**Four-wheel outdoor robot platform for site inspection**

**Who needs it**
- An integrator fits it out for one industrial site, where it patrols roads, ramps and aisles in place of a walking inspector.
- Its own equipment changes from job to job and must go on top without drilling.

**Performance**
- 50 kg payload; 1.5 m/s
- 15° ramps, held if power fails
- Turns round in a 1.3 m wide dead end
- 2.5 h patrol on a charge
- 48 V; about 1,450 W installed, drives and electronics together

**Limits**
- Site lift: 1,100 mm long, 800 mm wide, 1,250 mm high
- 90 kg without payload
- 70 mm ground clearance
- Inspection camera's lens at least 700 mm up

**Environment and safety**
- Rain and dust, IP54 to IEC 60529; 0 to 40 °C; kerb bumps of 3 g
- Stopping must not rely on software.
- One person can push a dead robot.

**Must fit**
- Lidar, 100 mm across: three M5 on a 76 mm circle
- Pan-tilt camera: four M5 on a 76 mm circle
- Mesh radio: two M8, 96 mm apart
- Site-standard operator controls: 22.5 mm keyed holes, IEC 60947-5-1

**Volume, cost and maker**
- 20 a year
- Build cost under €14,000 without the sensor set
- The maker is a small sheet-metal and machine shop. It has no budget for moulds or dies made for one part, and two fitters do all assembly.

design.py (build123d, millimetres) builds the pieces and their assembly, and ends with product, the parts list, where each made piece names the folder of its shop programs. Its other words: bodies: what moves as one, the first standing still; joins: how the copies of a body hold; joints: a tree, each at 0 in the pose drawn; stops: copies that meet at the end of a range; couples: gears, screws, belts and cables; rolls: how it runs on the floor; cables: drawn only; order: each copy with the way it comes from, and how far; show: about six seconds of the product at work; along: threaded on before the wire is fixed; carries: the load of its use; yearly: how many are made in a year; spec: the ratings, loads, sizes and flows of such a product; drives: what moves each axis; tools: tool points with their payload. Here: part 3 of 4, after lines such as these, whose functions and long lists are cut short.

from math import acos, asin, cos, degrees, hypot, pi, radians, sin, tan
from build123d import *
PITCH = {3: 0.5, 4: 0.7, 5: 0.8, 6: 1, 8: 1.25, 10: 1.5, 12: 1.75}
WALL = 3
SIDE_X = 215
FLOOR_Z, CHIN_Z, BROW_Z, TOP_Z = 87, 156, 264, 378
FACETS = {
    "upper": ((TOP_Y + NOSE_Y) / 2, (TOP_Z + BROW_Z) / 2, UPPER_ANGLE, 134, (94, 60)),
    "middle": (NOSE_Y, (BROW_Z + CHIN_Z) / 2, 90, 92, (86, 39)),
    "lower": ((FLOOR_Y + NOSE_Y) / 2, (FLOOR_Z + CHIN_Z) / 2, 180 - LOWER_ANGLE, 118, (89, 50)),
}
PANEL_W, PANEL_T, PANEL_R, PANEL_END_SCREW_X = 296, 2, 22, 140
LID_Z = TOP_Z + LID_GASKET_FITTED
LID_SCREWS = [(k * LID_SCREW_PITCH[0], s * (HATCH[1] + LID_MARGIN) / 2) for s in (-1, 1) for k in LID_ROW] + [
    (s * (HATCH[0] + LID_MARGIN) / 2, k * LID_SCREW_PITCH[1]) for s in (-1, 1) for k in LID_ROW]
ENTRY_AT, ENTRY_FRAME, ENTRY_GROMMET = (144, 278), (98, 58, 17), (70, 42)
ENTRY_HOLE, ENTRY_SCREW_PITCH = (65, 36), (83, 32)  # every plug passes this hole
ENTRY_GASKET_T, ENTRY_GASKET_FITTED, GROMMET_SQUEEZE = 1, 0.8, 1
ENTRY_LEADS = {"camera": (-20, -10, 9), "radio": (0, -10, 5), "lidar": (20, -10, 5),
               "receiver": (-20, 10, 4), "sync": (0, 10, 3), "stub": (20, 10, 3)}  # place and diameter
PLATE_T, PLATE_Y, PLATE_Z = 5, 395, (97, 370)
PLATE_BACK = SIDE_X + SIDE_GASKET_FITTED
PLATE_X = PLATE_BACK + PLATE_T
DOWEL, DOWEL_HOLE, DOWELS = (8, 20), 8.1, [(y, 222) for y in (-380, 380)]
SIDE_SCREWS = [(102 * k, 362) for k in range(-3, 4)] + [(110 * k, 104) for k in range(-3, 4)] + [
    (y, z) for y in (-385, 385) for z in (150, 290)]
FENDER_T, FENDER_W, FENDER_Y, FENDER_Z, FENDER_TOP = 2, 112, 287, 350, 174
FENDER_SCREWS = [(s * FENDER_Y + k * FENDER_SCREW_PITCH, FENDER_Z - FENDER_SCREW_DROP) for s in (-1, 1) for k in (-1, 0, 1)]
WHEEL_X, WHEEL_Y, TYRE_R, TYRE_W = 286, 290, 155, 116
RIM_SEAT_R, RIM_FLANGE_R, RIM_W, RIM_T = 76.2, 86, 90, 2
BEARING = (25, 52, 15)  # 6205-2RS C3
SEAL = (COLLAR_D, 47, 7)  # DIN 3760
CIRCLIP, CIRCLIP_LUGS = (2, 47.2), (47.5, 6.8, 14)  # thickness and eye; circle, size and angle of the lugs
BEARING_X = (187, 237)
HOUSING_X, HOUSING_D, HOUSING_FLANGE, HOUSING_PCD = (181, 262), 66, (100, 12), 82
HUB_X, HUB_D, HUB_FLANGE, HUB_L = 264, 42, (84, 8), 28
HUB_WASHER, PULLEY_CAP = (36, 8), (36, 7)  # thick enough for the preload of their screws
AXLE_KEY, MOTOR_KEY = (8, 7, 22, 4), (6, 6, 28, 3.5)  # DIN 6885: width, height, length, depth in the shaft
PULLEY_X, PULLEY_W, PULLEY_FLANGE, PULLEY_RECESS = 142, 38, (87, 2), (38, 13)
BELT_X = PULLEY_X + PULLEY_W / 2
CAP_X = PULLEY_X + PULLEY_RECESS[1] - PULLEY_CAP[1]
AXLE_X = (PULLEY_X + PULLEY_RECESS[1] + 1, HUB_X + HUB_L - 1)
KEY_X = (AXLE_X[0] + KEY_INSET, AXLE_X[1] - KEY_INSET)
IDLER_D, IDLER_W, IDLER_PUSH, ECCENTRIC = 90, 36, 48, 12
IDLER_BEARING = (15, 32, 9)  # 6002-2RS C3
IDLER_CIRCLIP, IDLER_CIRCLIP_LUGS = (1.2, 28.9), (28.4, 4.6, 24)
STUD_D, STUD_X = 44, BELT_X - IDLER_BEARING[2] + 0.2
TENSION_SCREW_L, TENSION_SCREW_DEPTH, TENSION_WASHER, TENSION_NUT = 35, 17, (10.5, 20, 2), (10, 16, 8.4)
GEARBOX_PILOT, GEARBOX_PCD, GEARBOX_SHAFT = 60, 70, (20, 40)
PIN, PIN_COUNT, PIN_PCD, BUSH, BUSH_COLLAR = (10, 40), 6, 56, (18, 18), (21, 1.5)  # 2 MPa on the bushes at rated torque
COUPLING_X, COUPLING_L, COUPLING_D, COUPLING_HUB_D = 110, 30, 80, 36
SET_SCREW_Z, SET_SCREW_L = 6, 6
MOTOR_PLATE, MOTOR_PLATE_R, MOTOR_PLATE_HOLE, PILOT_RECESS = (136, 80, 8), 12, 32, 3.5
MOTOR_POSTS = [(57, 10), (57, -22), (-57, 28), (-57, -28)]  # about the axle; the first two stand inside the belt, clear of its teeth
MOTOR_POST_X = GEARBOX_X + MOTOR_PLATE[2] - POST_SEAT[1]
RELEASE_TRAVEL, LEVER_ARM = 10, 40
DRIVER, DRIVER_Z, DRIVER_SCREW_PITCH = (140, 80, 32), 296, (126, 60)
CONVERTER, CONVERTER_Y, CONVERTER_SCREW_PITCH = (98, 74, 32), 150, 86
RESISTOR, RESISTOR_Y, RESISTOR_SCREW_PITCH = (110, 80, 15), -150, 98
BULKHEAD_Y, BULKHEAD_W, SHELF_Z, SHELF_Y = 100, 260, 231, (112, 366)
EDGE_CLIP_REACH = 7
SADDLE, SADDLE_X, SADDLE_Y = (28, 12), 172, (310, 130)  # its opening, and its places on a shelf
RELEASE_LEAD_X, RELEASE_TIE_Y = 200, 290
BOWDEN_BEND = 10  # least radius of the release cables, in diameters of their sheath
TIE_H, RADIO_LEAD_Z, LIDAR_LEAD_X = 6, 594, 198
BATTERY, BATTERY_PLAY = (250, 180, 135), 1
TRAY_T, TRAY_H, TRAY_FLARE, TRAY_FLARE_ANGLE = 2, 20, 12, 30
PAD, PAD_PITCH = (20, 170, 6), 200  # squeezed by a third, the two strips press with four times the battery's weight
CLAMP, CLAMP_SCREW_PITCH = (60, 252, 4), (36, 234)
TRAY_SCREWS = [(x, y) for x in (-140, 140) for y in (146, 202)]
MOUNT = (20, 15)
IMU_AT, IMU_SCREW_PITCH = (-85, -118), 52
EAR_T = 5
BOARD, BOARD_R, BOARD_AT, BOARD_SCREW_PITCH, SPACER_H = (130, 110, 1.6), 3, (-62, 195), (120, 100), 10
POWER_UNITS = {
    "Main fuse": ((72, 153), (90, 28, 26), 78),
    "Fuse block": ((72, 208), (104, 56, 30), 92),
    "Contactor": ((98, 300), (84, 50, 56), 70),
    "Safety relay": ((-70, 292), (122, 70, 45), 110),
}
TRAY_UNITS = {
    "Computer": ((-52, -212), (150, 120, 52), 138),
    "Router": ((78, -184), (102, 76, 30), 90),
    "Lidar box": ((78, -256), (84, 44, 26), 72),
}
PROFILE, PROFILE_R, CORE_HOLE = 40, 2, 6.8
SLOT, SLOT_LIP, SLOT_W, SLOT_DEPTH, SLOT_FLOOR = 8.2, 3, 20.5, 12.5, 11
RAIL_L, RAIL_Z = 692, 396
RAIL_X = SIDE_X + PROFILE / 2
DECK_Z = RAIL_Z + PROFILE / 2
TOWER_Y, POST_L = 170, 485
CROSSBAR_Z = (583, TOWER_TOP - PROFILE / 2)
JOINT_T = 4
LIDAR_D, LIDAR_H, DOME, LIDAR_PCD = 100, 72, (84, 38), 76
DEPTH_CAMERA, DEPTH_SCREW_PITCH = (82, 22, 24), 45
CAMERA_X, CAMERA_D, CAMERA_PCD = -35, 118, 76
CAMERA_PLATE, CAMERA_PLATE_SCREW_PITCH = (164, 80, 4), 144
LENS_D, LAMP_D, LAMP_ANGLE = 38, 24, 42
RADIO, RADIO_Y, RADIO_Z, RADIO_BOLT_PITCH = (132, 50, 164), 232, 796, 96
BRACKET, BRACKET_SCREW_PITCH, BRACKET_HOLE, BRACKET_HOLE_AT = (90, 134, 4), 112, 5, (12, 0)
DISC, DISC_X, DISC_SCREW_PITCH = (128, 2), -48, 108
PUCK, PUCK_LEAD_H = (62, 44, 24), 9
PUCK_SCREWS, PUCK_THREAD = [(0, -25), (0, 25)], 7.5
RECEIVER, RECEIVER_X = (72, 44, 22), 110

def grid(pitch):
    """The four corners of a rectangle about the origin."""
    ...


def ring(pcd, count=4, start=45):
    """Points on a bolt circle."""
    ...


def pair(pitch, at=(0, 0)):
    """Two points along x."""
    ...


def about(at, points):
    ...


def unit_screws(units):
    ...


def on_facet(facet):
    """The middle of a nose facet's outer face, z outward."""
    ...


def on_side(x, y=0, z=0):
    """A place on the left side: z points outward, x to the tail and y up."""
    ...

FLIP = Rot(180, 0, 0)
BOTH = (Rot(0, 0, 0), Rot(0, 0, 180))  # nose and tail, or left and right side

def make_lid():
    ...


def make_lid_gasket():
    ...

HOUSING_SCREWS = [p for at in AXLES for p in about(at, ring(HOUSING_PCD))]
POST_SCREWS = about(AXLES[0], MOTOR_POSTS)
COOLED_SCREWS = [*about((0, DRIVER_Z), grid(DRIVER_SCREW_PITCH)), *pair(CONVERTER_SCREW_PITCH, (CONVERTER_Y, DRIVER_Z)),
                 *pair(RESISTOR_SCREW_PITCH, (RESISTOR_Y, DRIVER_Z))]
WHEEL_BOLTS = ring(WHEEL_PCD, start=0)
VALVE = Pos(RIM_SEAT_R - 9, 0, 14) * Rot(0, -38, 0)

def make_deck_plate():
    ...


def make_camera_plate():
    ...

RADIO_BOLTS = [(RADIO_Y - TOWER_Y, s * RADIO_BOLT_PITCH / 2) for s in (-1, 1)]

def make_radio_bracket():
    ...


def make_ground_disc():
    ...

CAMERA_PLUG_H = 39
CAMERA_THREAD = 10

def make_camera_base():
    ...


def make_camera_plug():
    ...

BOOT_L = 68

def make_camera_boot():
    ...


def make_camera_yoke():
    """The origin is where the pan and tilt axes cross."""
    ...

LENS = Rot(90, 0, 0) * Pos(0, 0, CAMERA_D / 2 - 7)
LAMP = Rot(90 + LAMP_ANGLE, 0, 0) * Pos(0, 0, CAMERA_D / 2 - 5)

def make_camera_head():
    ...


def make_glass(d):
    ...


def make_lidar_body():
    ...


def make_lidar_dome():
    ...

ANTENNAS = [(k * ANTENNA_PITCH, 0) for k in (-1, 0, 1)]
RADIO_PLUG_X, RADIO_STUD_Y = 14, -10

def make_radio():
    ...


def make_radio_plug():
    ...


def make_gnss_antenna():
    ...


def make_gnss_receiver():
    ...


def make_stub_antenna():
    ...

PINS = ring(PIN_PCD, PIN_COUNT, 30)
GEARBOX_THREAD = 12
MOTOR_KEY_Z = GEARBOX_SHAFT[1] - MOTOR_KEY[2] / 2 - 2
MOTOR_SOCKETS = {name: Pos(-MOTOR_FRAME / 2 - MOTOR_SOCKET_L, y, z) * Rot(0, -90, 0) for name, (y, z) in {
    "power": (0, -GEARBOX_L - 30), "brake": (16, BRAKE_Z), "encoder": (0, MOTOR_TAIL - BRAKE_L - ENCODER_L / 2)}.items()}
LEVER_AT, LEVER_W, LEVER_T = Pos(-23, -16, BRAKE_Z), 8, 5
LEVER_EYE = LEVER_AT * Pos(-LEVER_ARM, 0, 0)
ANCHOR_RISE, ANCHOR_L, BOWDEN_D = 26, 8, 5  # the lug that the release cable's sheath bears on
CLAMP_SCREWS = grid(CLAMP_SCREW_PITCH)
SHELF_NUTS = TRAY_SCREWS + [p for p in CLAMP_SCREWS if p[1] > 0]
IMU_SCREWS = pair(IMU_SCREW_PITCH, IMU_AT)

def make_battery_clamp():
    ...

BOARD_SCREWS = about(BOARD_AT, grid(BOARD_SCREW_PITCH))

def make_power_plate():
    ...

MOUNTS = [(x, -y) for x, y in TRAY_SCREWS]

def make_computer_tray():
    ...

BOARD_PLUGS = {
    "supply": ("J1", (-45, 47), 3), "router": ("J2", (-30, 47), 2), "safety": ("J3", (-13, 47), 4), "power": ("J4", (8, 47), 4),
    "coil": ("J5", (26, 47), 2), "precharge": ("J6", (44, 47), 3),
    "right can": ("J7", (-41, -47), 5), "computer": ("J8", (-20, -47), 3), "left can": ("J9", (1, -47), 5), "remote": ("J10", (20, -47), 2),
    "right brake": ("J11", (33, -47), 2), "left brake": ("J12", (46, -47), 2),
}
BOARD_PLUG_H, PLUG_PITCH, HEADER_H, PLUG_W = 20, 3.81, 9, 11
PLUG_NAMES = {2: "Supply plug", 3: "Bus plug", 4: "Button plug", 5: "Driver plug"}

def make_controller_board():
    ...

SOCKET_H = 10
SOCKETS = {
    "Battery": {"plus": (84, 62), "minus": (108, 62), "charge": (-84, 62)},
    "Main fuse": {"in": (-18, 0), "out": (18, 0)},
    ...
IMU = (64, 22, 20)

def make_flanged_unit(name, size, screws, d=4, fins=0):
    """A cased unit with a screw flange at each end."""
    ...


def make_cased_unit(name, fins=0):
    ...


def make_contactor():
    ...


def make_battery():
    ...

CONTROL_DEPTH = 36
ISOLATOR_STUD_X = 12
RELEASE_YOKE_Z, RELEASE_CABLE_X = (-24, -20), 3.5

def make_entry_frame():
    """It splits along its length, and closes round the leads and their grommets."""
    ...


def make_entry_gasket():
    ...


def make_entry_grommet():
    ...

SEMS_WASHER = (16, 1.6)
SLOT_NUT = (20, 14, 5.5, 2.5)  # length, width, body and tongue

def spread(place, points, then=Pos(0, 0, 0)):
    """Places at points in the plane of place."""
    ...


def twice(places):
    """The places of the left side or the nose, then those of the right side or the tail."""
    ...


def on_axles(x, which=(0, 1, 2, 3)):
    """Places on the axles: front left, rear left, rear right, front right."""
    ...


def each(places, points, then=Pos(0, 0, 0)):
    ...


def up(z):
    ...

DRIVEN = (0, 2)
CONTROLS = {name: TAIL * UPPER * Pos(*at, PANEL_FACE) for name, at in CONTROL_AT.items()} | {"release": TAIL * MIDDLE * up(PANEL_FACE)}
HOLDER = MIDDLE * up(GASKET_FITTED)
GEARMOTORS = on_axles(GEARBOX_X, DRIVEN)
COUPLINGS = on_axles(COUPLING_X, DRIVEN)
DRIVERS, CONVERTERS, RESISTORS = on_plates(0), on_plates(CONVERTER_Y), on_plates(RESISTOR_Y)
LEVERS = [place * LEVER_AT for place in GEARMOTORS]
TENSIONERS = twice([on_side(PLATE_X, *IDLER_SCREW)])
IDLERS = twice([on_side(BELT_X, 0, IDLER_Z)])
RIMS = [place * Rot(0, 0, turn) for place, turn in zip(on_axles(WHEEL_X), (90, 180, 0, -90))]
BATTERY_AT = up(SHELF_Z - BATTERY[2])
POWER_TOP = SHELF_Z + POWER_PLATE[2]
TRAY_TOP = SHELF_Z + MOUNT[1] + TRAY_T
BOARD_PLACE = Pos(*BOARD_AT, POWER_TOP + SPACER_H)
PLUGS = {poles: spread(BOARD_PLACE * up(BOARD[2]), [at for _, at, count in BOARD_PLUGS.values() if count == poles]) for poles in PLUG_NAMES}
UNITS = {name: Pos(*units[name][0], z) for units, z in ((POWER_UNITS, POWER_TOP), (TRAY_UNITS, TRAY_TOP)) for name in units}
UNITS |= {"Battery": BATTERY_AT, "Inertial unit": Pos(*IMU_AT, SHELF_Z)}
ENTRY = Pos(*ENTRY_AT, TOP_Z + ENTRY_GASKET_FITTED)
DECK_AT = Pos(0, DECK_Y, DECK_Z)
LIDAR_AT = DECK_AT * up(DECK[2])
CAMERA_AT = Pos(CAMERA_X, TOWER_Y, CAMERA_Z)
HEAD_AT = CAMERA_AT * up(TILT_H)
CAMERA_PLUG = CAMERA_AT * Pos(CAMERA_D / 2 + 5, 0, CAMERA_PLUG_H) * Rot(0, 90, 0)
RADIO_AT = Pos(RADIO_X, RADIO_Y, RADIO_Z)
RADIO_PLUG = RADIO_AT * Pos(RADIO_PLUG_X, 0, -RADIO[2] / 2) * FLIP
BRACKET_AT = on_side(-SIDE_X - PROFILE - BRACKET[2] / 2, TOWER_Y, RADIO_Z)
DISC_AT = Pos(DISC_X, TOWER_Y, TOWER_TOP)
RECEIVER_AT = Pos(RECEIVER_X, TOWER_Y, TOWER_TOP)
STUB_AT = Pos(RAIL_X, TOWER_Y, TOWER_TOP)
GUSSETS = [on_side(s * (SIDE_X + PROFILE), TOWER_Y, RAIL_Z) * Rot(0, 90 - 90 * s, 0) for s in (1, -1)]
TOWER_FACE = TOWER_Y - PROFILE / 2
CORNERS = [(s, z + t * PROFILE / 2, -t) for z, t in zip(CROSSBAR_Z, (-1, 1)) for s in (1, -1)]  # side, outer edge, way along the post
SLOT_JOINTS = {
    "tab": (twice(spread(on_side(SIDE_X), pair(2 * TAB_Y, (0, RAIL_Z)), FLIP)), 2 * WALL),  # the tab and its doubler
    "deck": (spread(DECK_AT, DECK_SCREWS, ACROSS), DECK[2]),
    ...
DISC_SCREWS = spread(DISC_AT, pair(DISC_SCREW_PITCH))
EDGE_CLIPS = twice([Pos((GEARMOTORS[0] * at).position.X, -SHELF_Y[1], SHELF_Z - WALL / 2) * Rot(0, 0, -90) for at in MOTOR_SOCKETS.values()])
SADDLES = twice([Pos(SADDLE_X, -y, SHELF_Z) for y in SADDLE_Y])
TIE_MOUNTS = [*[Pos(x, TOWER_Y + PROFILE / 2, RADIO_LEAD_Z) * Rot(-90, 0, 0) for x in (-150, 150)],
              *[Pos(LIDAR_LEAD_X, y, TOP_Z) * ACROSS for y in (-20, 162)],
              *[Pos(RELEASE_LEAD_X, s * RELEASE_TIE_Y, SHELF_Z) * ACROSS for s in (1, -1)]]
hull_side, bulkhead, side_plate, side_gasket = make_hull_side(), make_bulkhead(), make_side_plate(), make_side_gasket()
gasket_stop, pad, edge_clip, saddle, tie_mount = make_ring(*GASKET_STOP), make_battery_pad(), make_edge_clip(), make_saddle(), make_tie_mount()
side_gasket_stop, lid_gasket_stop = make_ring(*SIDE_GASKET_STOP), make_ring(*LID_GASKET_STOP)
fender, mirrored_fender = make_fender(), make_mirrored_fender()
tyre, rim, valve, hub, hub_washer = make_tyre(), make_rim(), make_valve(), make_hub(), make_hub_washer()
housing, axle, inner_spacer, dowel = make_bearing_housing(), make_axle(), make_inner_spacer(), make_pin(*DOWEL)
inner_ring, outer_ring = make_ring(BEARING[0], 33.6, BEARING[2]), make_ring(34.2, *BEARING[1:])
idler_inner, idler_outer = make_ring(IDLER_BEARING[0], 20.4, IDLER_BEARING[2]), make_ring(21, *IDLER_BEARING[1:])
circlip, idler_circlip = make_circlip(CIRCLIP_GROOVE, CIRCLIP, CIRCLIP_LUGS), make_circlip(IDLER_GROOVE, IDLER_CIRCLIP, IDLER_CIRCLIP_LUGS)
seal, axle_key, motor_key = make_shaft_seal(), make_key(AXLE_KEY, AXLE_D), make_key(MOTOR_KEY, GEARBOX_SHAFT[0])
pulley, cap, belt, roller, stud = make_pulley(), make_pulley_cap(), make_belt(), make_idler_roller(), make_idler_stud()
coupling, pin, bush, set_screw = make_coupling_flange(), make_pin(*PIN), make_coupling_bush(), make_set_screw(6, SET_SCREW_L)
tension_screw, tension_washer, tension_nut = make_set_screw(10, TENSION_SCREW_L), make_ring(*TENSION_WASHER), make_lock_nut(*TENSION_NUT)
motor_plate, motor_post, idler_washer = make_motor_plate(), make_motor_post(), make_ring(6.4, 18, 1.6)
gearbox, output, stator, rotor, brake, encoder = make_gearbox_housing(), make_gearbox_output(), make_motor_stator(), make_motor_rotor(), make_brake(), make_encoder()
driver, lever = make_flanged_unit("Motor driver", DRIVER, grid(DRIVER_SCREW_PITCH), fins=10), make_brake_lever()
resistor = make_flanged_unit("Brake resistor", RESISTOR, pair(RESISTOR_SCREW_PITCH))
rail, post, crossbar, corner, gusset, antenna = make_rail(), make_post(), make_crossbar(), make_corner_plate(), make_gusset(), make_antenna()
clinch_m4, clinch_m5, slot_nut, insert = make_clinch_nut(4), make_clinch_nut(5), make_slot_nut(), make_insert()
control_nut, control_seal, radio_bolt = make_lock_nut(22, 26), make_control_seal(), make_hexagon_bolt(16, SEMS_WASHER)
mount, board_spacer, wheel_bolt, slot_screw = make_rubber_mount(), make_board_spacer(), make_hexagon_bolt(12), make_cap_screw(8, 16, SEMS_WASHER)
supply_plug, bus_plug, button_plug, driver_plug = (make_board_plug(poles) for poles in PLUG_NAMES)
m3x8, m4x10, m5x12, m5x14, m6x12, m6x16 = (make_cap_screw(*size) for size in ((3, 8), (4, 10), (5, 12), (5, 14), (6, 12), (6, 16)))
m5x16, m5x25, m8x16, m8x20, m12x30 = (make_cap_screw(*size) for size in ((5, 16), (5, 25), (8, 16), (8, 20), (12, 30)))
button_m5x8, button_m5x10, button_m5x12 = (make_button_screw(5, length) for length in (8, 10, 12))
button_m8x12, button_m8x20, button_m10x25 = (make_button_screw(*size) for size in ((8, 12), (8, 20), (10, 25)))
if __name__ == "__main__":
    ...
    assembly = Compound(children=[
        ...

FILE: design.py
        up(TOP_Z) * make_lid_gasket(),  # Lid gasket-1
        *[p * lid_gasket_stop for p in spread(up(TOP_Z), LID_SCREWS)],  # Lid gasket stop
        up(LID_Z) * make_lid(),  # Lid-1
        *[p * button_m5x12 for p in spread(up(LID_Z + PANEL_T), LID_SCREWS)],  # Lid screw
        ENTRY * up(-ENTRY_GASKET_FITTED) * make_entry_gasket(),  # Entry gasket-1
        ENTRY * make_entry_frame(),  # Entry frame-1
        ENTRY * make_entry_grommet(),  # Entry grommet-1
        *[p * m5x25 for p in spread(ENTRY * up(ENTRY_FRAME[2]), grid(ENTRY_SCREW_PITCH))],  # Entry screw

        *[p * side_gasket for p in twice([on_side(SIDE_X)])],  # Side gasket
        *[p * side_gasket_stop for p in twice(spread(on_side(SIDE_X), SIDE_SCREWS + FENDER_SCREWS))],  # Side gasket stop
        *[p * side_plate for p in twice([on_side(PLATE_BACK)])],  # Side plate
        *[p * dowel for p in twice(spread(on_side(PLATE_X), DOWELS, FLIP))],  # Dowel
        *[p * m5x14 for p in twice(spread(on_side(PLATE_X), SIDE_SCREWS))],  # Side screw
        *[p * fender for p in twice([Pos(PLATE_X, -FENDER_Y, FENDER_Z)])],  # Fender
        *[p * mirrored_fender for p in twice([Pos(PLATE_X, FENDER_Y, FENDER_Z)])],  # Mirrored fender
        *[p * m5x16 for p in twice(spread(on_side(PLATE_X + FENDER_T), FENDER_SCREWS))],  # Fender screw
        *[p * housing for p in on_axles(HOUSING_X[0])],  # Bearing housing
        *[p * m8x16 for p in twice(spread(on_side(PLATE_BACK), HOUSING_SCREWS, FLIP))],  # Housing screw
        *[p * inner_ring for x in BEARING_X for p in on_axles(x)],  # Axle bearing inner
        *[p * outer_ring for x in BEARING_X for p in on_axles(x)],  # Axle bearing outer
        *[p * inner_spacer for p in on_axles(BEARING_X[0] + BEARING[2])],  # Inner spacer
        *[p * circlip for p in on_axles(BEARING_X[0] - CIRCLIP[0])],  # Circlip
        *[p * seal for p in on_axles(HOUSING_X[1] - SEAL[2])],  # Shaft seal
        *[p * axle for p in on_axles(AXLE_X[0])],  # Axle
        *[p * axle_key for x in KEY_X for p in on_axles(x)],  # Axle key
        *[p * pulley for p in on_axles(PULLEY_X)],  # Pulley
        *[p * cap for p in on_axles(CAP_X)],  # Pulley cap
        *[p * FLIP * button_m10x25 for p in on_axles(CAP_X)],  # Pulley screw
        *[p * belt for p in twice([on_side(BELT_X, 0, TYRE_R)])],  # Belt
        *[p * up(STUD_X - BELT_X) * stud for p in IDLERS],  # Idler stud
        *[p * up(z) * idler_inner for p in IDLERS for z in (-IDLER_BEARING[2], 0)],  # Idler bearing inner
        *[p * up(z) * idler_outer for p in IDLERS for z in (-IDLER_BEARING[2], 0)],  # Idler bearing outer
        *[p * up(-IDLER_W / 2) * roller for p in IDLERS],  # Idler roller
        *[p * up(-IDLER_BEARING[2] - IDLER_CIRCLIP[0]) * idler_circlip for p in IDLERS],  # Idler circlip
        *[p * up(-IDLER_BEARING[2]) * FLIP * idler_washer for p in IDLERS],  # Idler washer
        *[p * up(-IDLER_BEARING[2] - 1.6) * FLIP * m6x12 for p in IDLERS],  # Idler screw
        *[p * up(TENSION_SCREW_L - TENSION_SCREW_DEPTH - PLATE_T) * tension_screw for p in TENSIONERS],  # Tension screw
        *[p * tension_washer for p in TENSIONERS],  # Tension washer
        *[p * up(TENSION_WASHER[2]) * tension_nut for p in TENSIONERS],  # Tension nut
        *[p * pin for p in each(on_axles(COUPLING_X + COUPLING_L - BUSH[1], DRIVEN), PINS)],  # Coupling pin
        *[p * bush for p in each(on_axles(COUPLING_X + COUPLING_L - BUSH[1], DRIVEN), PINS)],  # Coupling bush
        *[p * coupling for p in COUPLINGS],  # Coupling flange
        *[p * Pos(GEARBOX_SHAFT[0] / 2 - MOTOR_KEY[3] + MOTOR_KEY[1] + SET_SCREW_L, 0, SET_SCREW_Z) * Rot(0, 90, 0) * set_screw for p in COUPLINGS],  # Set screw
        *[p * up(MOTOR_KEY_Z) * motor_key for p in GEARMOTORS],  # Motor key
        *[p * motor_post for p in twice(spread(on_side(MOTOR_POST_X), POST_SCREWS))],  # Motor post
        *[p * button_m8x20 for p in twice(spread(on_side(PLATE_X), POST_SCREWS))],  # Post screw
        *[p * motor_plate for p in GEARMOTORS],  # Motor plate
        *[p * m8x20 for p in each(GEARMOTORS, MOTOR_POSTS, FLIP)],  # Motor plate screw
        *[p * m6x16 for p in each(GEARMOTORS, ring(GEARBOX_PCD), up(MOTOR_PLATE[2]))],  # Gearbox screw

        *[p * gearbox for p in GEARMOTORS],  # Gearbox housing
        *[p * output for p in GEARMOTORS],  # Gearbox output
        *[p * stator for p in GEARMOTORS],  # Motor stator
        *[p * rotor for p in GEARMOTORS],  # Motor rotor
        *[p * brake for p in GEARMOTORS],  # Brake
        *[p * lever for p in LEVERS],  # Brake lever
        *[p * encoder for p in GEARMOTORS],  # Encoder
        *[p * driver for p in DRIVERS],  # Motor driver
        *[p * resistor for p in RESISTORS],  # Brake resistor
        CONVERTERS[0] * make_flanged_unit("Converter 24 V", CONVERTER, pair(CONVERTER_SCREW_PITCH), fins=8),  # Converter 24 V-1
        CONVERTERS[1] * make_flanged_unit("Converter 12 V", CONVERTER, pair(CONVERTER_SCREW_PITCH), fins=8),  # Converter 12 V-1
        *[p * m4x10 for p in twice(spread(on_side(PLATE_BACK - EAR_T), COOLED_SCREWS, FLIP))],  # Driver screw

        *[p * hub for p in on_axles(HUB_X)],  # Hub
        *[p * hub_washer for p in on_axles(HUB_X + HUB_L)],  # Hub washer
        *[p * m12x30 for p in on_axles(HUB_X + HUB_L + HUB_WASHER[1])],  # Hub screw
        *[p * rim for p in RIMS],  # Rim
        *[p * VALVE * valve for p in RIMS],  # Valve
        *[p * Rot(0, 0, -90) * tyre for p in on_axles(WHEEL_X)],  # Tyre
        *[p * wheel_bolt for p in each(on_axles(WHEEL_X + RIM_T), WHEEL_BOLTS)],  # Wheel bolt

        *[p * pad for p in spread(up(FLOOR_Z + WALL + TRAY_T), pair(PAD_PITCH))],  # Battery pad
        BATTERY_AT * make_battery(),  # Battery-1
        up(SHELF_Z) * make_battery_clamp(),  # Battery clamp-1
        *[p * button_m5x10 for p in spread(up(SHELF_Z + CLAMP[2]), CLAMP_SCREWS)],  # Clamp screw
        up(SHELF_Z) * make_power_plate(),  # Power plate-1
        *[p * button_m5x12 for p in spread(up(POWER_TOP), TRAY_SCREWS)],  # Power plate screw
        UNITS["Main fuse"] * make_cased_unit("Main fuse"),  # Main fuse-1
        UNITS["Fuse block"] * make_cased_unit("Fuse block"),  # Fuse block-1
        UNITS["Contactor"] * make_contactor(),  # Contactor-1
        UNITS["Safety relay"] * make_cased_unit("Safety relay"),  # Safety relay-1
        *[p * m4x10 for p in spread(up(POWER_TOP + EAR_T), unit_screws(POWER_UNITS))],  # Power unit screw
        *[p * board_spacer for p in spread(up(POWER_TOP), BOARD_SCREWS)],  # Board spacer
        BOARD_PLACE * make_controller_board(),  # Controller board-1
        *[p * supply_plug for p in PLUGS[2]],  # Supply plug
        *[p * bus_plug for p in PLUGS[3]],  # Bus plug
        *[p * button_plug for p in PLUGS[4]],  # Button plug
        *[p * driver_plug for p in PLUGS[5]],  # Driver plug
        *[p * m3x8 for p in spread(BOARD_PLACE * up(BOARD[2]), grid(BOARD_SCREW_PITCH))],  # Board screw
        *[p * mount for p in spread(up(SHELF_Z), MOUNTS)],  # Rubber mount
        up(TRAY_TOP - TRAY_T) * make_computer_tray(),  # Computer tray-1
        *[p * button_m5x8 for p in spread(up(TRAY_TOP), MOUNTS)],  # Tray screw
        *[p * clinch_m4 for p in spread(up(TRAY_TOP - TRAY_T), unit_screws(TRAY_UNITS), FLIP)],  # Tray nut
        UNITS["Computer"] * make_cased_unit("Computer", fins=14),  # Computer-1
        UNITS["Router"] * make_cased_unit("Router"),  # Router-1
        UNITS["Lidar box"] * make_cased_unit("Lidar box"),  # Lidar box-1
        *[p * m4x10 for p in spread(up(TRAY_TOP + EAR_T), unit_screws(TRAY_UNITS))],  # Tray unit screw
        UNITS["Inertial unit"] * make_flanged_unit("Inertial unit", IMU, pair(IMU_SCREW_PITCH), 5),  # Inertial unit-1
        *[p * m5x12 for p in spread(up(SHELF_Z + EAR_T), IMU_SCREWS)],  # Inertial unit screw

        *[p * rail for p in twice([Pos(RAIL_X, 0, RAIL_Z) * Rot(90, 0, 0)])],  # Rail
        *[Pos(s * RAIL_X, TOWER_Y, DECK_Z) * post for s in (1, -1)],  # Post
        *[Pos(0, TOWER_Y, z) * Rot(0, 90, 0) * crossbar for z in CROSSBAR_Z],  # Crossbar
        *[Location(Plane((s * (SIDE_X + PROFILE), TOWER_FACE - JOINT_T / 2, z), x_dir=(-s, 0, 0), z_dir=(0, s * t, 0))) * corner for s, z, t in CORNERS],  # Corner plate
        *[p * gusset for p in GUSSETS],  # Gusset
        *[p * slot_nut for places, _ in SLOT_JOINTS.values() for p in places],  # Slot nut
        *[p * up(grip) * slot_screw for places, grip in SLOT_JOINTS.values() for p in places],  # Slot screw
        DECK_AT * make_deck_plate(),  # Deck plate-1
        LIDAR_AT * make_lidar_body(),  # Lidar-1
        LIDAR_AT * up(LIDAR_H) * make_lidar_dome(),  # Lidar dome-1
        *[p * button_m5x12 for p in spread(DECK_AT, ring(LIDAR_PCD, 3, 30), FLIP)],  # Lidar screw
        CAMERA_AT * up(-CAMERA_PLATE[2]) * make_camera_plate(),  # Camera plate-1
        *[p * button_m5x12 for p in spread(CAMERA_AT * up(-CAMERA_PLATE[2]), ring(CAMERA_PCD), FLIP)],  # Camera screw
        CAMERA_AT * make_camera_base(),  # Camera base-1
        HEAD_AT * make_camera_yoke(),  # Camera yoke-1
        HEAD_AT * make_camera_head(),  # Camera head-1
        HEAD_AT * LENS * make_glass(LENS_D),  # Camera lens-1
        HEAD_AT * LAMP * make_glass(LAMP_D),  # Camera lamp glass-1
        CAMERA_PLUG * make_camera_plug(),  # Camera plug-1
        CAMERA_PLUG * up(50) * make_camera_boot(),  # Camera plug boot-1
        BRACKET_AT * make_radio_bracket(),  # Radio bracket-1
        RADIO_AT * make_radio(),  # Radio-1
        *[p * radio_bolt for p in spread(BRACKET_AT * up(-BRACKET[2] / 2), RADIO_BOLTS, FLIP)],  # Radio screw
        *[p * antenna for p in spread(RADIO_AT * up(RADIO[2] / 2), ANTENNAS)],  # Radio antenna
        RADIO_PLUG * make_radio_plug(),  # Radio plug-1
        DISC_AT * make_ground_disc(),  # Ground disc-1
        *[p * slot_nut for p in DISC_SCREWS],  # Disc nut
        *[p * up(DISC[1]) * button_m8x12 for p in DISC_SCREWS],  # Disc screw
        *[p * m3x8 for p in spread(DISC_AT, PUCK_SCREWS, FLIP)],  # Antenna screw
        DISC_AT * up(DISC[1]) * make_gnss_antenna(),  # GNSS antenna-1
        RECEIVER_AT * make_gnss_receiver(),  # GNSS receiver-1
        STUB_AT * make_stub_antenna(),  # Stub antenna-1
        *[p * edge_clip for p in EDGE_CLIPS],  # Edge clip
        *[p * saddle for p in SADDLES],  # Saddle
        *[p * tie_mount for p in TIE_MOUNTS],  # Tie mount
    ])


# 48 V, 60 A: battery (13 cells in series, 936 Wh), main fuse, isolator, the fuse block's plus bus and the contactor in 10 mm2;
#   from the contactor's load stud to each driver in 6 mm2 (driver limit 40 A, motor peak 25 A). The minus returns by the fuse block's other bus.
#   The charge socket (5 A) leads to the battery's own charge port.
# Precharge: from a 2 A blade fuse through the board's relay and 33 ohm to the load stud. The board closes the contactor once the bus is within 3 V of the pack.
# Braking: above 55 V each driver's chopper puts up to 250 W into its brake resistor, so a full, cold or cut-off pack needn't take any.
# 24 V, 5 A: from its converter, behind a 10 A blade fuse, to the controller board. The board feeds the safety relay (0.1 A), the contactor's coil (0.25 A),
#   both brakes (0.33 A each) and the router, which powers the radio and the pan-tilt camera through their Ethernet leads.
# 12 V, 10 A: from its converter, behind a 10 A blade fuse, to the computer and the lidar box.
#   The computer powers depth camera, inertial unit and GNSS receiver by USB.
# On and off: the power button starts the 24 V converter by its remote input; the board then holds it on and starts the 12 V one.
#   At the next press it halts the computer, and drops both.
# Each motor (with its thermistor) and its encoder have their own leads to the driver on their side plate; the drivers and the computer meet on the board's CAN bus,
#   which has a TVS array at each of its three plugs.
# Stop: the two contacts of the stop button, each in series with one of the brake release, are the safety relay's two channels.
#   Its first output feeds the contactor's coil, the precharge relay, both brakes and one torque-off input of each driver, its second the other input;
#   both run in the CAN leads. It starts again only by the reset button, and only if the contactor's mirror contact has closed.

RED, DARK, BLUE, GREY, AMBER = "red rubber", "black rubber", "#2f5fd0 rubber", "grey rubber", "orange rubber"
HEIGHTS = {name: size[2] for name, (_, size, _) in (POWER_UNITS | TRAY_UNITS).items()} | {"Battery": BATTERY[2], "Inertial unit": IMU[2]}


def lead(place, length):
    """A cable's end, and the straight piece that leaves it."""
    return [place.position, (place * up(length)).position]


def rising(place, z):
    return lead(place, z - place.position.Z)


def socket(unit, name, z, beside=(0, 0)):
    return rising(UNITS[unit] * Pos(*SOCKETS[unit][name], HEIGHTS[unit] + SOCKET_H) * Pos(*beside), z)


def board_plug(name, z, pole=0):
    return rising(BOARD_PLACE * Pos(*BOARD_PLUGS[name][1], BOARD[2] + BOARD_PLUG_H) * Pos(pole * PLUG_PITCH, 0, 0), z)


def driver_socket(side, name, length):
    return lead(DRIVERS[side] * Pos(*SOCKETS["Motor driver"][name], DRIVER[2] + SOCKET_H), length)


def resistor_socket(side, length):
    return lead(RESISTORS[side] * Pos(*SOCKETS["Brake resistor"]["leads"], RESISTOR[2] + SOCKET_H), length)


def converter_socket(volts, name, length):
    return lead(CONVERTERS[volts == 12] * Pos(*SOCKETS[f"Converter {volts} V"][name], CONVERTER[2] + SOCKET_H), length)


def control(name, length, x=0, y=0):
    return lead(CONTROLS[name] * Pos(x, y, -CONTROL_DEPTH) * FLIP, length)


def motor_lead(side, name, z, lane, before, after):
    """From a motor's socket up through its edge clip to the height z, and through the shelf's two saddles in that lane."""
    plug = GEARMOTORS[0] * MOTOR_SOCKETS[name]
    start, bend = lead(plug, SHELF_Y[1] + EDGE_CLIP_REACH + plug.position.Y)
    along = [(SADDLE_X + lane, y, SHELF_Z + SADDLE[1] / 2 + 2) for y in (-SADDLE_Y[0] - before, -SADDLE_Y[1] + after)]
    return [(BOTH[side] * Pos(point)).position for point in (start, bend, (bend.X, bend.Y, z), *along)]


def release_knob(x, length):
    return lead(CONTROLS["release"] * Pos(x, 0, RELEASE_YOKE_Z[0]) * FLIP, length)


def brake_lever(side, length):
    return lead(GEARMOTORS[side] * LEVER_EYE * up(LEVER_W / 2), length)


def through(name, above, below):
    """Down through the cable entry, from one height to another."""
    return [(*about(ENTRY_AT, [ENTRY_LEADS[name][:2]])[0], z) for z in (above, below)]


def cable(d, finish, start, via, end, radius=0, bodies=("frame", "frame"), bend=3.2):
    """Straight runs from start by the points of via to end, with round bends of at least bend diameters between them."""
    corners = [Vector(p) for p in (*start, *via, *reversed(end))]
    ways = [(b - a).normalized() for a, b in zip(corners, corners[1:])]
    points = [(corners[0], ways[0])]
    for before, corner, after, way_in, way_out in zip(corners, corners[1:], corners[2:], ways, ways[1:]):
        reach = bend * d * tan(radians(way_in.get_angle(way_out)) / 2)
        reach = max(reach, min(radius, 0.45 * (corner - before).length, 0.45 * (after - corner).length))
        points += [(corner - way_in * reach, way_in), (corner + way_out * reach, way_out)] if reach > 1 else [(corner, way_out)]
    points.append((corners[-1], ways[-1]))
    carriers = [bodies[0], *["frame"] * (len(points) - 2), bodies[1]]
    return {"d": d, "finish": finish,
            "through": [[body, [round(v, 1) for v in point], [round(v, 3) for v in way]] for body, (point, way) in zip(carriers, points)]}


BEHIND_BAR = (TOWER_Y + PROFILE / 2 + TIE_H, RADIO_LEAD_Z)
CAMERA_LEAD_END = CAMERA_PLUG * up(50 + BOOT_L)
RECEIVER_SOCKETS = [RECEIVER_AT * Pos(RECEIVER[0] / 2 + 6, y, 14) * Rot(0, 90, 0) for y in (10, -10)]
CABLES = [
    # 48 V
    cable(7, RED, socket("Battery", "plus", 270), [], socket("Main fuse", "in", 308)),
    cable(7, RED, socket("Main fuse", "out", 298), [(62, 226, 296)], control("isolator", 22, ISOLATOR_STUD_X)),
    cable(7, RED, control("isolator", 20, -ISOLATOR_STUD_X), [(120, 302, 312)], socket("Fuse block", "feed", 298)),
    cable(7, RED, socket("Fuse block", "through", 332), [], socket("Contactor", "in", 326)),
    cable(5, RED, socket("Contactor", "out", 322, (0, -5)), [], driver_socket(0, "plus", 20)),
    cable(5, RED, socket("Contactor", "out", 322, (0, 5)), [(-128, 100, 324)], driver_socket(1, "plus", 16)),
    cable(7, DARK, socket("Battery", "minus", 268), [], socket("Fuse block", "battery", 310)),
    cable(5, DARK, socket("Fuse block", "left", 290), [(106, 138, 312)], driver_socket(0, "minus", 14)),
    cable(5, DARK, socket("Fuse block", "right", 294), [(-130, 96, 308)], driver_socket(1, "minus", 18)),
    cable(3, RED, socket("Fuse block", "precharge", 290), [], board_plug("precharge", 282, -1)),
    cable(3, RED, board_plug("precharge", 278, 1), [], socket("Contactor", "out", 320, (-6, 0))),
    cable(5, DARK, socket("Battery", "charge", 256), [(-82, 150, 286)], control("charge", 12)),
    # 24 V and 12 V
    cable(5, DARK, socket("Fuse block", "24 V", 292), [], converter_socket(24, "in", 8)),
    cable(5, DARK, socket("Fuse block", "12 V", 294), [(-130, 96, 316)], converter_socket(12, "in", 18)),
    cable(4, DARK, converter_socket(24, "out", 6), [], board_plug("supply", 328)),
    cable(3, GREY, board_plug("remote", 278), [(-126, 118, 302)], converter_socket(12, "remote", 12)),
    cable(4, GREY, board_plug("power", 294), [], control("power", 10)),
    cable(4, DARK, board_plug("router", 284), [(-174, -80, 276)], socket("Router", "supply", 306)),
    cable(4, DARK, converter_socket(12, "computer", 6), [], socket("Computer", "supply", 328)),
    cable(4, DARK, converter_socket(12, "lidar", 12), [], socket("Lidar box", "supply", 300)),
    # Stop circuit
    cable(4, GREY, board_plug("safety", 304), [], socket("Safety relay", "board", 314)),
    cable(4, GREY, control("stop", 14), [], socket("Safety relay", "stop", 314)),
    cable(4, GREY, control("reset", 12), [], socket("Safety relay", "reset", 310)),
    cable(4, GREY, control("release", 10, y=7), [], socket("Safety relay", "release", 318)),
    cable(3, GREY, socket("Contactor", "mirror", 316), [], socket("Safety relay", "feedback", 304)),
    cable(4, GREY, board_plug("coil", 280), [], socket("Contactor", "coil", 334)),
    # Drives
    *[cable(8, AMBER, motor_lead(side, "power", 266, -8, 28, 12), [], driver_socket(side, "motor", 38)) for side in (0, 1)],
    *[cable(5, GREY, motor_lead(side, "encoder", 302, 1, 38, 18), [], driver_socket(side, "encoder", 24)) for side in (0, 1)],
    *[cable(4, DARK, driver_socket(side, "resistor", 20), [], resistor_socket(side, 14)) for side in (0, 1)],
    cable(4, GREY, motor_lead(0, "brake", 252, 8, 88, 14), [(130, 96, 270)], board_plug("left brake", 286)),
    cable(4, GREY, motor_lead(1, "brake", 250, 8, 88, 18), [(-132, 110, 296)], board_plug("right brake", 282)),
    cable(4, GREY, board_plug("left can", 294), [(114, 120, 280)], driver_socket(0, "can", 12)),
    cable(4, GREY, board_plug("right can", 282), [(-128, 96, 290)], driver_socket(1, "can", 14)),
    cable(4, GREY, board_plug("computer", 276), [(-132, 120, 332), (-130, -94, 340)], socket("Computer", "can", 324)),
    cable(BOWDEN_D, DARK, release_knob(-RELEASE_CABLE_X, 66),
          [(RELEASE_LEAD_X, 394, SHELF_Z + TIE_H), (RELEASE_LEAD_X, -412, SHELF_Z + TIE_H)],
          brake_lever(0, 56), bodies=("release knob", "left brake lever"), bend=BOWDEN_BEND),
    cable(BOWDEN_D, DARK, release_knob(RELEASE_CABLE_X, 42), [], brake_lever(1, 90), bodies=("release knob", "right brake lever"), bend=BOWDEN_BEND),
    # Data
    cable(5, BLUE, socket("Computer", "network", 336), [], socket("Router", "computer", 314)),
    cable(5, BLUE, socket("Lidar box", "network", 300), [], socket("Router", "lidar", 312)),
    cable(4, DARK, socket("Inertial unit", "data", 300), [], socket("Computer", "imu", 332)),
    cable(4, DARK, socket("Computer", "depth", 340), [], lead(HOLDER * up(-DEPTH_CAMERA[2] - 10) * FLIP, 16)),
    # Tower and deck
    cable(9, DARK, lead(CAMERA_LEAD_END, 34),
          [(210, 208, 608), (198, 228, 545), *through("camera", 472, 336), (140, -92, 330)],
          socket("Router", "camera", 316), 40),
    cable(5, BLUE, lead(RADIO_PLUG * up(30), 12),
          [(-204, 204, 650), (-204, *BEHIND_BAR), (228, *BEHIND_BAR), (232, 200, 470), *through("radio", 412, 360), (132, -92, 338)],
          socket("Router", "radio", 302)),
    cable(5, DARK, lead(LIDAR_AT * Pos(0, LIDAR_D / 2 + 10, 12) * Rot(-90, 0, 0), 28),
          [(72, -132, 392), (LIDAR_LEAD_X, -104, 392), (LIDAR_LEAD_X, -60, TOP_Z + TIE_H), (LIDAR_LEAD_X, 180, TOP_Z + TIE_H), (174, 248, 418),
           *through("lidar", 418, 362), (138, -44, 320), (132, -84, 316)],
          socket("Lidar box", "lidar", 302)),
    cable(4, DARK, lead(RECEIVER_SOCKETS[0], 18),
          [(176, 204, 905), (174, 204, 735), (177, 204, 630), (165, 216, 530), *through("receiver", 432, 332), (148, -84, 300)],
          socket("Computer", "receiver", 328), 30),
    cable(3, DARK, lead(RECEIVER_SOCKETS[1], 34),
          [(214, 186, 910), (230, 210, 880), (220, 206, 780), (188, 206, 655), (178, 220, 535), *through("sync", 432, 346), (146, -36, 298)],
          socket("Lidar box", "sync", 298), 30),
    cable(3, DARK, lead(STUB_AT * Pos(0, 7, 8) * Rot(-90, 0, 0), 24),
          [(238, 200, 800), (218, 202, 750), (208, 200, 680), (222, 232, 600), (208, 244, 540), *through("stub", 432, 346), (166, 10, 314)],
          socket("Router", "stub", 304), 30),
    cable(3, DARK, lead(DISC_AT * Pos(PUCK[0] / 2 + 6, 0, DISC[1] + PUCK_LEAD_H) * Rot(0, 90, 0), 20), [],
          lead(RECEIVER_AT * Pos(-RECEIVER[0] / 2 - 12, 0, 7) * Rot(0, -90, 0), 20)),
]


ORANGE, BLACK, SILVER = "#f26a14 paint", "#26272b paint", "aluminium"
SHEET, BAR = "aluminium 5052-H32", "aluminium 6061-T6"
GEARMOTOR = ("brushless servo motor 48 V 670 W with thermistor, planetary gearbox 40:1, encoder, "
             "and spring-applied brake 1.4 Nm 24 V 8 W with hand release")
RELEASE = "pull knob 22 mm with twist lock, two Bowden cables and two normally closed contacts 24 V 1 A, IP65"
CABLE_ENTRY = "split cable entry frame for a 65 x 36 hole, with its gasket and six slit grommets, IP65"
WHEEL = "pneumatic wheel 13 x 5.00-6 with steel rim"
PAN_TILT = "pan-tilt camera with a stepper motor on each axis, PoE 24 V 24 W, IP66"
LIDAR = "hemispherical lidar 12 V 13 W, IP67"
STEREO = "stereo depth camera, USB 5 V 2 W, IP65"
CAMERA_LEAD = "circular plug with strain relief, 12 poles"


def made(name, material, finish):
    return {name: {"folder": name.lower().replace(" ", "_"), "material": material, "finish": finish}}


def bought(name, what, finish=None, material=None, grams=None, *threads, **more):
    given = {"bought": what, "finish": finish, "material": material, "grams": grams, "threads": list(threads) or None, **more}
    return {name: {word: value for word, value in given.items() if value is not None}}


def male(d, start, end, pitch=None):
    return {"male": True, "d": d, "pitch": pitch or PITCH[d], "from": list(start), "to": list(end)}


def female(d, start, end, pitch=None):
    return {**male(d, start, end, pitch), "male": False}


def copies(name, first, last=None):
    """Copies 1 to first, or first to last."""
    return [f"{name}-{k}" for k in (range(first, last + 1) if last else range(1, first + 1))]


def share(name, count, k):
    """The k-th run of count copies, from 0."""
    return copies(name, k * count + 1, (k + 1) * count)


PIECES = {
    **made("Hull tub", SHEET, ORANGE), **made("Hull side", SHEET, ORANGE), **made("Hull top", SHEET, ORANGE),
    **made("Tab doubler", SHEET, ORANGE), **made("Bulkhead", SHEET, ORANGE), **made("Battery tray", SHEET, ORANGE),
    **made("Upper panel", SHEET, BLACK), **made("Camera panel", SHEET, BLACK), **made("Port panel", SHEET, BLACK),
    **made("Control panel", SHEET, BLACK), **made("Vent panel", SHEET, BLACK), **made("Lower panel", SHEET, BLACK),
    **made("Lid", SHEET, BLACK), **made("Side plate", SHEET, BLACK), **made("Fender", SHEET, BLACK), **made("Mirrored fender", SHEET, BLACK),
    **made("Upper gasket", "foam", "black foam"), **made("Middle gasket", "foam", "black foam"), **made("Lower gasket", "foam", "black foam"),
    **made("Lid gasket", "foam", "black foam"),  # closed-cell EPDM sponge, ASTM D1056 2A1
    **made("Battery pad", "foam", "black foam"),
    **made("Holder gasket", "foam", "black foam"), **made("Camera gasket", "foam", "black foam"),
    **made("Side gasket", "foam", "black foam"),  # closed-cell EPDM sponge, ASTM D1056 2A2
    **made("Port window", "acrylic", "#0c0c10 plastic"), **made("Camera holder", "PA12", "#45484e plastic"),
    **made("Bearing housing", BAR, SILVER), **made("Axle", "stainless steel 303", "stainless steel"),
    **made("Inner spacer", "stainless steel 303", "stainless steel"),
    **made("Hub", "steel C45", "zinc steel"), **made("Hub washer", "steel C45", "zinc steel"), **made("Pulley cap", "steel C45", "zinc steel"),
    **made("Idler roller", BAR, SILVER), **made("Idler stud", BAR, SILVER),
    **made("Coupling flange", "aluminium 7075-T6", SILVER), **made("Motor plate", BAR, SILVER), **made("Motor post", BAR, SILVER),
    **made("Battery clamp", SHEET, SILVER), **made("Power plate", SHEET, SILVER), **made("Computer tray", SHEET, SILVER),
    **made("Controller board", "FR4", "green plastic"),
    **made("Rail", "aluminium 6063-T6", SILVER), **made("Post", "aluminium 6063-T6", SILVER), **made("Crossbar", "aluminium 6063-T6", SILVER),
    **made("Corner plate", SHEET, SILVER), **made("Gusset", SHEET, SILVER), **made("Deck plate", SHEET, SILVER),
    **made("Camera plate", SHEET, BLACK), **made("Radio bracket", SHEET, SILVER), **made("Ground disc", "stainless steel 304", "stainless steel"),

    **bought("Tyre", WHEEL, "#2a2a2c rubber", "rubber NR", 1500), **bought("Rim", WHEEL, "#b4b8bf paint", "steel DC01", 900),
    **bought("Valve", WHEEL, "black rubber", "rubber EPDM", 10),
    **bought("Gearbox housing", GEARMOTOR, SILVER, BAR, 1500, *[female(6, (x, y, 0), (x, y, -GEARBOX_THREAD)) for x, y in ring(GEARBOX_PCD)]),
    **bought("Gearbox output", GEARMOTOR, "steel", "alloy steel 42CrMo4", 900),
    **bought("Motor stator", GEARMOTOR, BLACK, BAR, 1400), **bought("Motor rotor", GEARMOTOR, "steel", "steel C45", 550),
    **bought("Brake", GEARMOTOR, "zinc steel", "mild steel S235", 450), **bought("Brake lever", GEARMOTOR, "zinc steel", "mild steel S235", 16),
    **bought("Encoder", GEARMOTOR, "black plastic", "PA6-GF30", 80),
    **bought("Motor driver", "brushless motor driver 48 V 20 A, 40 A peak, with CAN, two-channel safe torque off and brake chopper", "#2b4f8e paint", BAR, 380),
    **bought("Brake resistor", "flat brake resistor 12 ohm, 200 W on a heat sink", SILVER, BAR, 250),
    **bought("Pulley", "flanged pulley HTD 32-8M-30, bored 25 with keyway, recess and six reamed holes", SILVER, BAR, 370),
    **bought("Belt", "toothed belt HTD 1424-8M-30 with aramid cord, 2400 N", "black rubber", "rubber CR", 240),
    **bought("Axle bearing inner", "BEARING 6205"), **bought("Axle bearing outer", "BEARING 6205"),
    **bought("Idler bearing inner", "BEARING 6002"), **bought("Idler bearing outer", "BEARING 6002"),
    **bought("Shaft seal", "radial shaft seal DIN 3760 32 x 47 x 7", "black rubber", "rubber NBR", 12),
    **bought("Circlip", "internal circlip DIN 472 52 x 2", "blackened steel", "spring steel", 8, flexible=True),
    **bought("Idler circlip", "internal circlip DIN 472 32 x 1.2", "blackened steel", "spring steel", 2.2, flexible=True),
    **bought("Axle key", "parallel key DIN 6885 A 8 x 7 x 22", "steel", "steel C45", 9),
    **bought("Motor key", "parallel key DIN 6885 A 6 x 6 x 28", "steel", "steel C45", 8),
    **bought("Coupling pin", "ISO2338 10x40"), **bought("Coupling bush", "polyurethane coupling bush 10 x 18 x 18 with collar", "#d8b020 plastic", "TPU", 4),
    **bought("Dowel", "ISO2338 8x20", "stainless steel"),
    **bought("Gasket stop", "small washer ISO 7092 M5", "stainless steel", "stainless steel 304", 0.3),
    **bought("Side gasket stop", "spacer washer M5, 5.3 x 9 x 2", "stainless steel", "stainless steel 304", 0.65),
    **bought("Lid gasket stop", "spacer washer M5, 5.3 x 9 x 2", "stainless steel", "stainless steel 304", 0.65),
    **bought("Edge clip", "edge clip with cable tie, for 3 mm sheet", "black plastic", "PA6", 2),
    **bought("Saddle", "self-adhesive wire saddle 28 x 12", "black plastic", "PA6", 2),
    **bought("Tie mount", "self-adhesive cable tie mount with tie", "black plastic", "PA6", 1),
    **bought("Idler washer", "large washer ISO 7093 M6", "stainless steel", "stainless steel 304", 3),

    **bought("Battery", "lithium-ion battery pack 48 V 20 Ah, 60 A, with BMS protection, thermistor, fused charge port, shrouded terminals and two handles",
             "#23406e plastic", "ABS", 6550),
    **bought("Main fuse", "MIDI fuse 58 V 60 A in covered holder", "black plastic", "PA6-GF30", 70),
    **bought("Fuse block", "blade fuse block 58 V, two 10 A ways and one 2 A way, with 100 A plus and minus buses", "black plastic", "PA6-GF30", 150),
    **bought("Contactor", "sealed DC contactor 48 V 100 A, coil 24 V 6 W, with mirror contact", "black plastic", "PA6-GF30", 200),
    **bought("Safety relay", "two-channel safety relay 24 V 2 W with monitored reset, feedback loop and two 6 A outputs, PL e", "#e0b818 plastic", "PA6", 230),
    **bought("Converter 24 V", "DC-DC converter 48 V to 24 V 5 A with remote on/off", SILVER, "aluminium A380", 280),
    **bought("Converter 12 V", "DC-DC converter 48 V to 12 V 10 A with remote on/off", SILVER, "aluminium A380", 280),
    **bought("Computer", "fanless computer 12 V 25 W with CAN", "#3a3d42 paint", BAR, 900),
    **bought("Router", "4G router 24 V 5 W with four Ethernet ports, passive PoE out", "#50545a paint", BAR, 250),
    **bought("Lidar box", "lidar interface box 12 V", BLACK, BAR, 100),
    **bought("Inertial unit", "inertial navigation unit, USB 5 V 1 W", "#b3261e paint", BAR, 50),
    **bought("Stop button", "emergency stop button 22 mm, 24 V 3 A, two normally closed contacts, latching, IP65", "red plastic", "PA6", 45, male(22, (0, 0, 0), (0, 0, -15), 1)),
    **bought("Power button", "lit push button 22 mm, 24 V 3 A, IP65", "stainless steel", "stainless steel 304", 30, male(22, (0, 0, 0), (0, 0, -15), 1)),
    **bought("Reset button", "push button 22 mm, 24 V 3 A, IP65", "#2f5fd0 plastic", "PA6", 25, male(22, (0, 0, 0), (0, 0, -15), 1)),
    **bought("Release guide", RELEASE, "nickel", "brass C360", 90, male(22, (0, 0, 0), (0, 0, -15), 1)), **bought("Release knob", RELEASE, "black plastic", "PA6", 20),
    **bought("Charge socket", "charge socket 22 mm, 58 V 10 A, with cap, IP65", "black plastic", "PA6", 35, male(22, (0, 0, 0), (0, 0, -15), 1)),
    **bought("Isolator switch", "battery isolator switch 58 V 100 A, IP65", "red plastic", "PA6-GF30", 110, male(22, (0, 0, 0), (0, 0, 12), 1)),
    **bought("Control nut", "panel nut M22 x 1", "nickel", "brass C360", 6, female(22, (0, 0, 0), (0, 0, 4), 1)),
    **bought("Control seal", "notched flat sealing washer 22 x 30 x 1", "black rubber", "rubber EPDM", 0.2),
    **bought("Vent", "membrane vent plug M12 x 1.5, IP67", "black plastic", "PA6", 3, male(12, (0, 0, 0), (0, 0, -10), 1.5)),
    **bought("Entry frame", CABLE_ENTRY, "black plastic", "PA6-GF30", 55), **bought("Entry grommet", CABLE_ENTRY, "black rubber", "rubber EPDM", 55),
    **bought("Entry gasket", CABLE_ENTRY, "black rubber", "rubber EPDM", 4),
    **bought("Vent nut", "gland lock nut M12 x 1.5", "black plastic", "PA6", 1, female(12, (0, 0, 0), (0, 0, 4), 1.5)),
    **bought("Rubber mount", "rubber mount 20 x 15, M5 male and female", "black rubber", "rubber NR", 12,
             male(5, (0, 0, 0), (0, 0, -8)), female(5, (0, 0, MOUNT[1]), (0, 0, MOUNT[1] - 7))),
    **bought("Board spacer", "hexagon spacer M3 x 10, male and female", "nickel", "brass C360", 2,
             male(3, (0, 0, 0), (0, 0, -5)), female(3, (0, 0, SPACER_H), (0, 0, SPACER_H - 7.5))),

    **bought("Lidar", LIDAR, "#5d6164 paint", BAR, 820, *[female(5, (x, y, 0), (x, y, CAMERA_THREAD)) for x, y in ring(LIDAR_PCD, 3, 30)]),
    **bought("Lidar dome", LIDAR, "#0c0c10 plastic", "PC", 100),
    **bought("Depth camera", STEREO, SILVER, BAR, 65, *[female(3, (x, 0, -DEPTH_CAMERA[2]), (x, 0, 6 - DEPTH_CAMERA[2])) for x, _ in pair(DEPTH_SCREW_PITCH)]),
    **bought("Depth camera glass", STEREO, "#0c0c10 plastic", "glass", 7),
    **bought("Camera base", PAN_TILT, "#2c2e33 paint", "aluminium A380", 800, *[female(5, (x, y, 0), (x, y, CAMERA_THREAD)) for x, y in ring(CAMERA_PCD)],
             male(16, (CAMERA_D / 2 + 5, 0, CAMERA_PLUG_H), (CAMERA_D / 2 + 15, 0, CAMERA_PLUG_H), 1)),
    **bought("Camera yoke", PAN_TILT, "#2c2e33 paint", "aluminium A380", 600), **bought("Camera head", PAN_TILT, "#2c2e33 paint", "aluminium A380", 480),
    **bought("Camera lens", PAN_TILT, "#0c0c10 plastic", "glass", 8), **bought("Camera lamp glass", PAN_TILT, "#0c0c10 plastic", "glass", 3),
    **bought("Camera plug", CAMERA_LEAD, "nickel", "zinc", 45, female(16, (0, 0, 0), (0, 0, 10), 1)),
    **bought("Camera plug boot", CAMERA_LEAD, "black rubber", "rubber EPDM", 15),

    **bought("Radio", "outdoor mesh radio, PoE 24 V 12 W, IP67", "#e4e6e0 paint", "aluminium A380", 950,
             *[female(8, (-RADIO[0] / 2, 0, z), (15 - RADIO[0] / 2, 0, z)) for _, z in RADIO_BOLTS],
             *[male(16, (x, y, RADIO[2] / 2), (x, y, RADIO[2] / 2 + 12), 1.06) for x, y in ANTENNAS],
             male(12, (RADIO_PLUG_X, 0, -RADIO[2] / 2), (RADIO_PLUG_X, 0, -RADIO[2] / 2 - 10), 1)),
    **bought("Radio antenna", "rod antenna with N plug", "white plastic", "ASA", 70, female(16, (0, 0, 0), (0, 0, 12.5), 1.06)),
    **bought("Radio plug", "Ethernet plug M12, X-coded", "black plastic", "PA6", 20, female(12, (0, 0, 0), (0, 0, 10.5), 1)),
    **bought("GNSS antenna", "multi-band GNSS antenna for screw mounting", "#33363c plastic", "ASA", 130, *[female(3, (x, y, 0), (x, y, PUCK_THREAD)) for x, y in PUCK_SCREWS]),
    **bought("GNSS receiver", "RTK GNSS receiver, USB 5 V 1 W, IP67", SILVER, BAR, 90),
    **bought("Stub antenna", "4G stub antenna with M8 stud", "black plastic", "ASA", 20, male(8, (0, 0, 0), (0, 0, -12))),

    **bought("Slot nut", "slot nut M8 for slot 8", "zinc steel", "mild steel S235", 11, female(8, (0, 0, SLOT_NUT[3] - SLOT_LIP), (0, 0, -SLOT_LIP - SLOT_NUT[2]))),
    **bought("Disc nut", "slot nut M8 for slot 8", "zinc steel", "mild steel S235", 11, female(8, (0, 0, SLOT_NUT[3] - SLOT_LIP), (0, 0, -SLOT_LIP - SLOT_NUT[2]))),
    **bought("Holder insert", "INSERT M5x7"),
}
for poles, name in PLUG_NAMES.items():
    PIECES |= bought(name, f"keyed terminal plug with its header, {poles} poles at {PLUG_PITCH} mm, 8 A", "#5fae63 plastic", "PA6", 1.2 * poles)
for name, head in (("Slot screw", "socket cap"), ("Radio screw", "hexagon head")):
    PIECES |= bought(name, f"{head} screw M8 x 16 with captive washer", "zinc steel", "bolt steel 23MnB4", 15, male(8, (0, 0, 0), (0, 0, SEMS_WASHER[1] - 16)))
for what, finish, names in (
    ("CLINCH M5", "stainless steel", ("Panel nut", "Side nut", "Lid nut", "Entry nut", "Shelf nut")),
    ("CLINCH M4", "stainless steel", ("Tray nut",)),
    ("ISO7380 M5x8", "stainless steel", ("Holder screw", "Tray screw")),
    ("ISO7380 M5x10", "stainless steel", ("Panel screw", "Clamp screw")),
    ("ISO7380 M5x12", "stainless steel", ("Lid screw", "Power plate screw", "Lidar screw", "Camera screw")),
    ("ISO7380 M8x12", "stainless steel", ("Disc screw",)),
    ("ISO7380 M8x20", "black zinc steel", ("Post screw",)),
    ("ISO7380 M10x25", "zinc steel", ("Pulley screw",)),
    ("ISO4762 M3x8", "stainless steel", ("Depth camera screw", "Board screw", "Antenna screw")),
    ("ISO4762 M4x10", "stainless steel", ("Driver screw", "Power unit screw", "Tray unit screw")),
    ("ISO4762 M5x12", "black zinc steel", ("Inertial unit screw",)),
    ("ISO4762 M5x14", "black zinc steel", ("Side screw",)),
    ("ISO4762 M5x16", "black zinc steel", ("Fender screw",)),
    ("ISO4762 M5x25", "stainless steel", ("Entry screw",)),
    ("ISO4762 M6x12", "zinc steel", ("Idler screw",)),
    ("ISO4762 M6x16", "zinc steel", ("Gearbox screw",)),
    ("ISO4762 M8x16", "zinc steel", ("Housing screw",)),
    ("ISO4762 M8x20", "zinc steel", ("Motor plate screw",)),
    ("ISO4762 M12x30", "black zinc steel", ("Hub screw",)),
    ("ISO4017 M8x12", "zinc steel", ("Wheel bolt",)),
    ("ISO4026 M6x6", "zinc steel", ("Set screw",)),
    ("ISO4026 M10x35", "black zinc steel", ("Tension screw",)),
    ("ISO7089 M10", "black zinc steel", ("Tension washer",)),
    ("ISO4032 M10", "black zinc steel", ("Tension nut",)),
):
    for name in names:
        PIECES |= bought(name, what, finish)


SIDES = {"left": (1, 0, 0), "right": (-1, 0, 0)}
WHEELS = ("front left wheel", "rear left wheel", "rear right wheel", "front right wheel")
ABOVE, BELOW, AHEAD, BEHIND = (0, 0, 1), (0, 0, -1), (0, -1, 0), (0, 1, 0)
SIDE_NUTS = len(SIDE_SCREWS + FENDER_SCREWS)
SHELVES = [share("Shelf nut", len(SHELF_NUTS), k) for k in (0, 1)]
SHELVES[1] += copies("Shelf nut", 2 * len(SHELF_NUTS) + 1, 2 * len(SHELF_NUTS) + len(IMU_SCREWS))
PANELS = [(turn * on_facet(facet), f"{facet.title()} gasket-{k + 1}") for k, turn in enumerate(BOTH) for facet in FACETS]
GASKET_STOPS = {gasket: share("Gasket stop", 8, k) for k, (_, gasket) in enumerate(PANELS)}
GASKET_STOPS["Lid gasket-1"] = copies("Lid gasket stop", len(LID_SCREWS))
GASKET_STOPS |= {f"Side gasket-{k + 1}": share("Side gasket stop", SIDE_NUTS, k) for k in (0, 1)}


def back(way):
    return [-v for v in way]


def way_of(place, axis="z_axis"):
    return [round(v, 6) for v in getattr(place, axis).direction]


def slot_parts(piece, *joints, where=lambda place: True):
    """The slot nuts or screws of those joints."""
    places = [(name, place) for name, (some, _) in SLOT_JOINTS.items() for place in some]
    return [f"{piece}-{k + 1}" for k, (name, place) in enumerate(places) if name in joints and where(place.position)]


def wheel_parts(k):
    n = k + 1
    parts = [f"{name}-{n}" for name in ("Axle", "Inner spacer", "Pulley", "Pulley cap", "Pulley screw", "Hub", "Hub washer", "Hub screw", "Rim", "Valve", "Tyre")]
    parts += [f"{name}-{i}" for name in ("Axle bearing inner", "Axle key") for i in (n, n + 4)] + share("Wheel bolt", 4, k)
    if k in DRIVEN:
        side = DRIVEN.index(k)
        parts += [f"{name}-{side + 1}" for name in ("Coupling flange", "Set screw", "Motor key", "Gearbox output")]
        parts += share("Coupling pin", PIN_COUNT, side) + share("Coupling bush", PIN_COUNT, side)
    return parts


BODIES = {"frame": ["Hull tub-1"], **{name: wheel_parts(k) for k, name in enumerate(WHEELS)}}
JOINTS = [{"name": name, "type": "hinge", "on": "frame", "moves": name, "at": list(place.position), "axis": [1, 0, 0]} for name, place in zip(WHEELS, on_axles(WHEEL_X))]
BODIES["release knob"] = ["Release knob-1"]
JOINTS.append({"name": "brake release", "type": "slide", "on": "frame", "moves": "release knob", "at": list(CONTROLS["release"].position), "axis": list(BEHIND),
               "range": [0, RELEASE_TRAVEL], "holds_by": ["Release knob-1", "Release guide-1"]})
STOPS = [{"joint": "brake release", "at": at, "between": ["Release knob-1", "Release guide-1"]} for at in (0, RELEASE_TRAVEL)]
COUPLES, DRIVES = [], []
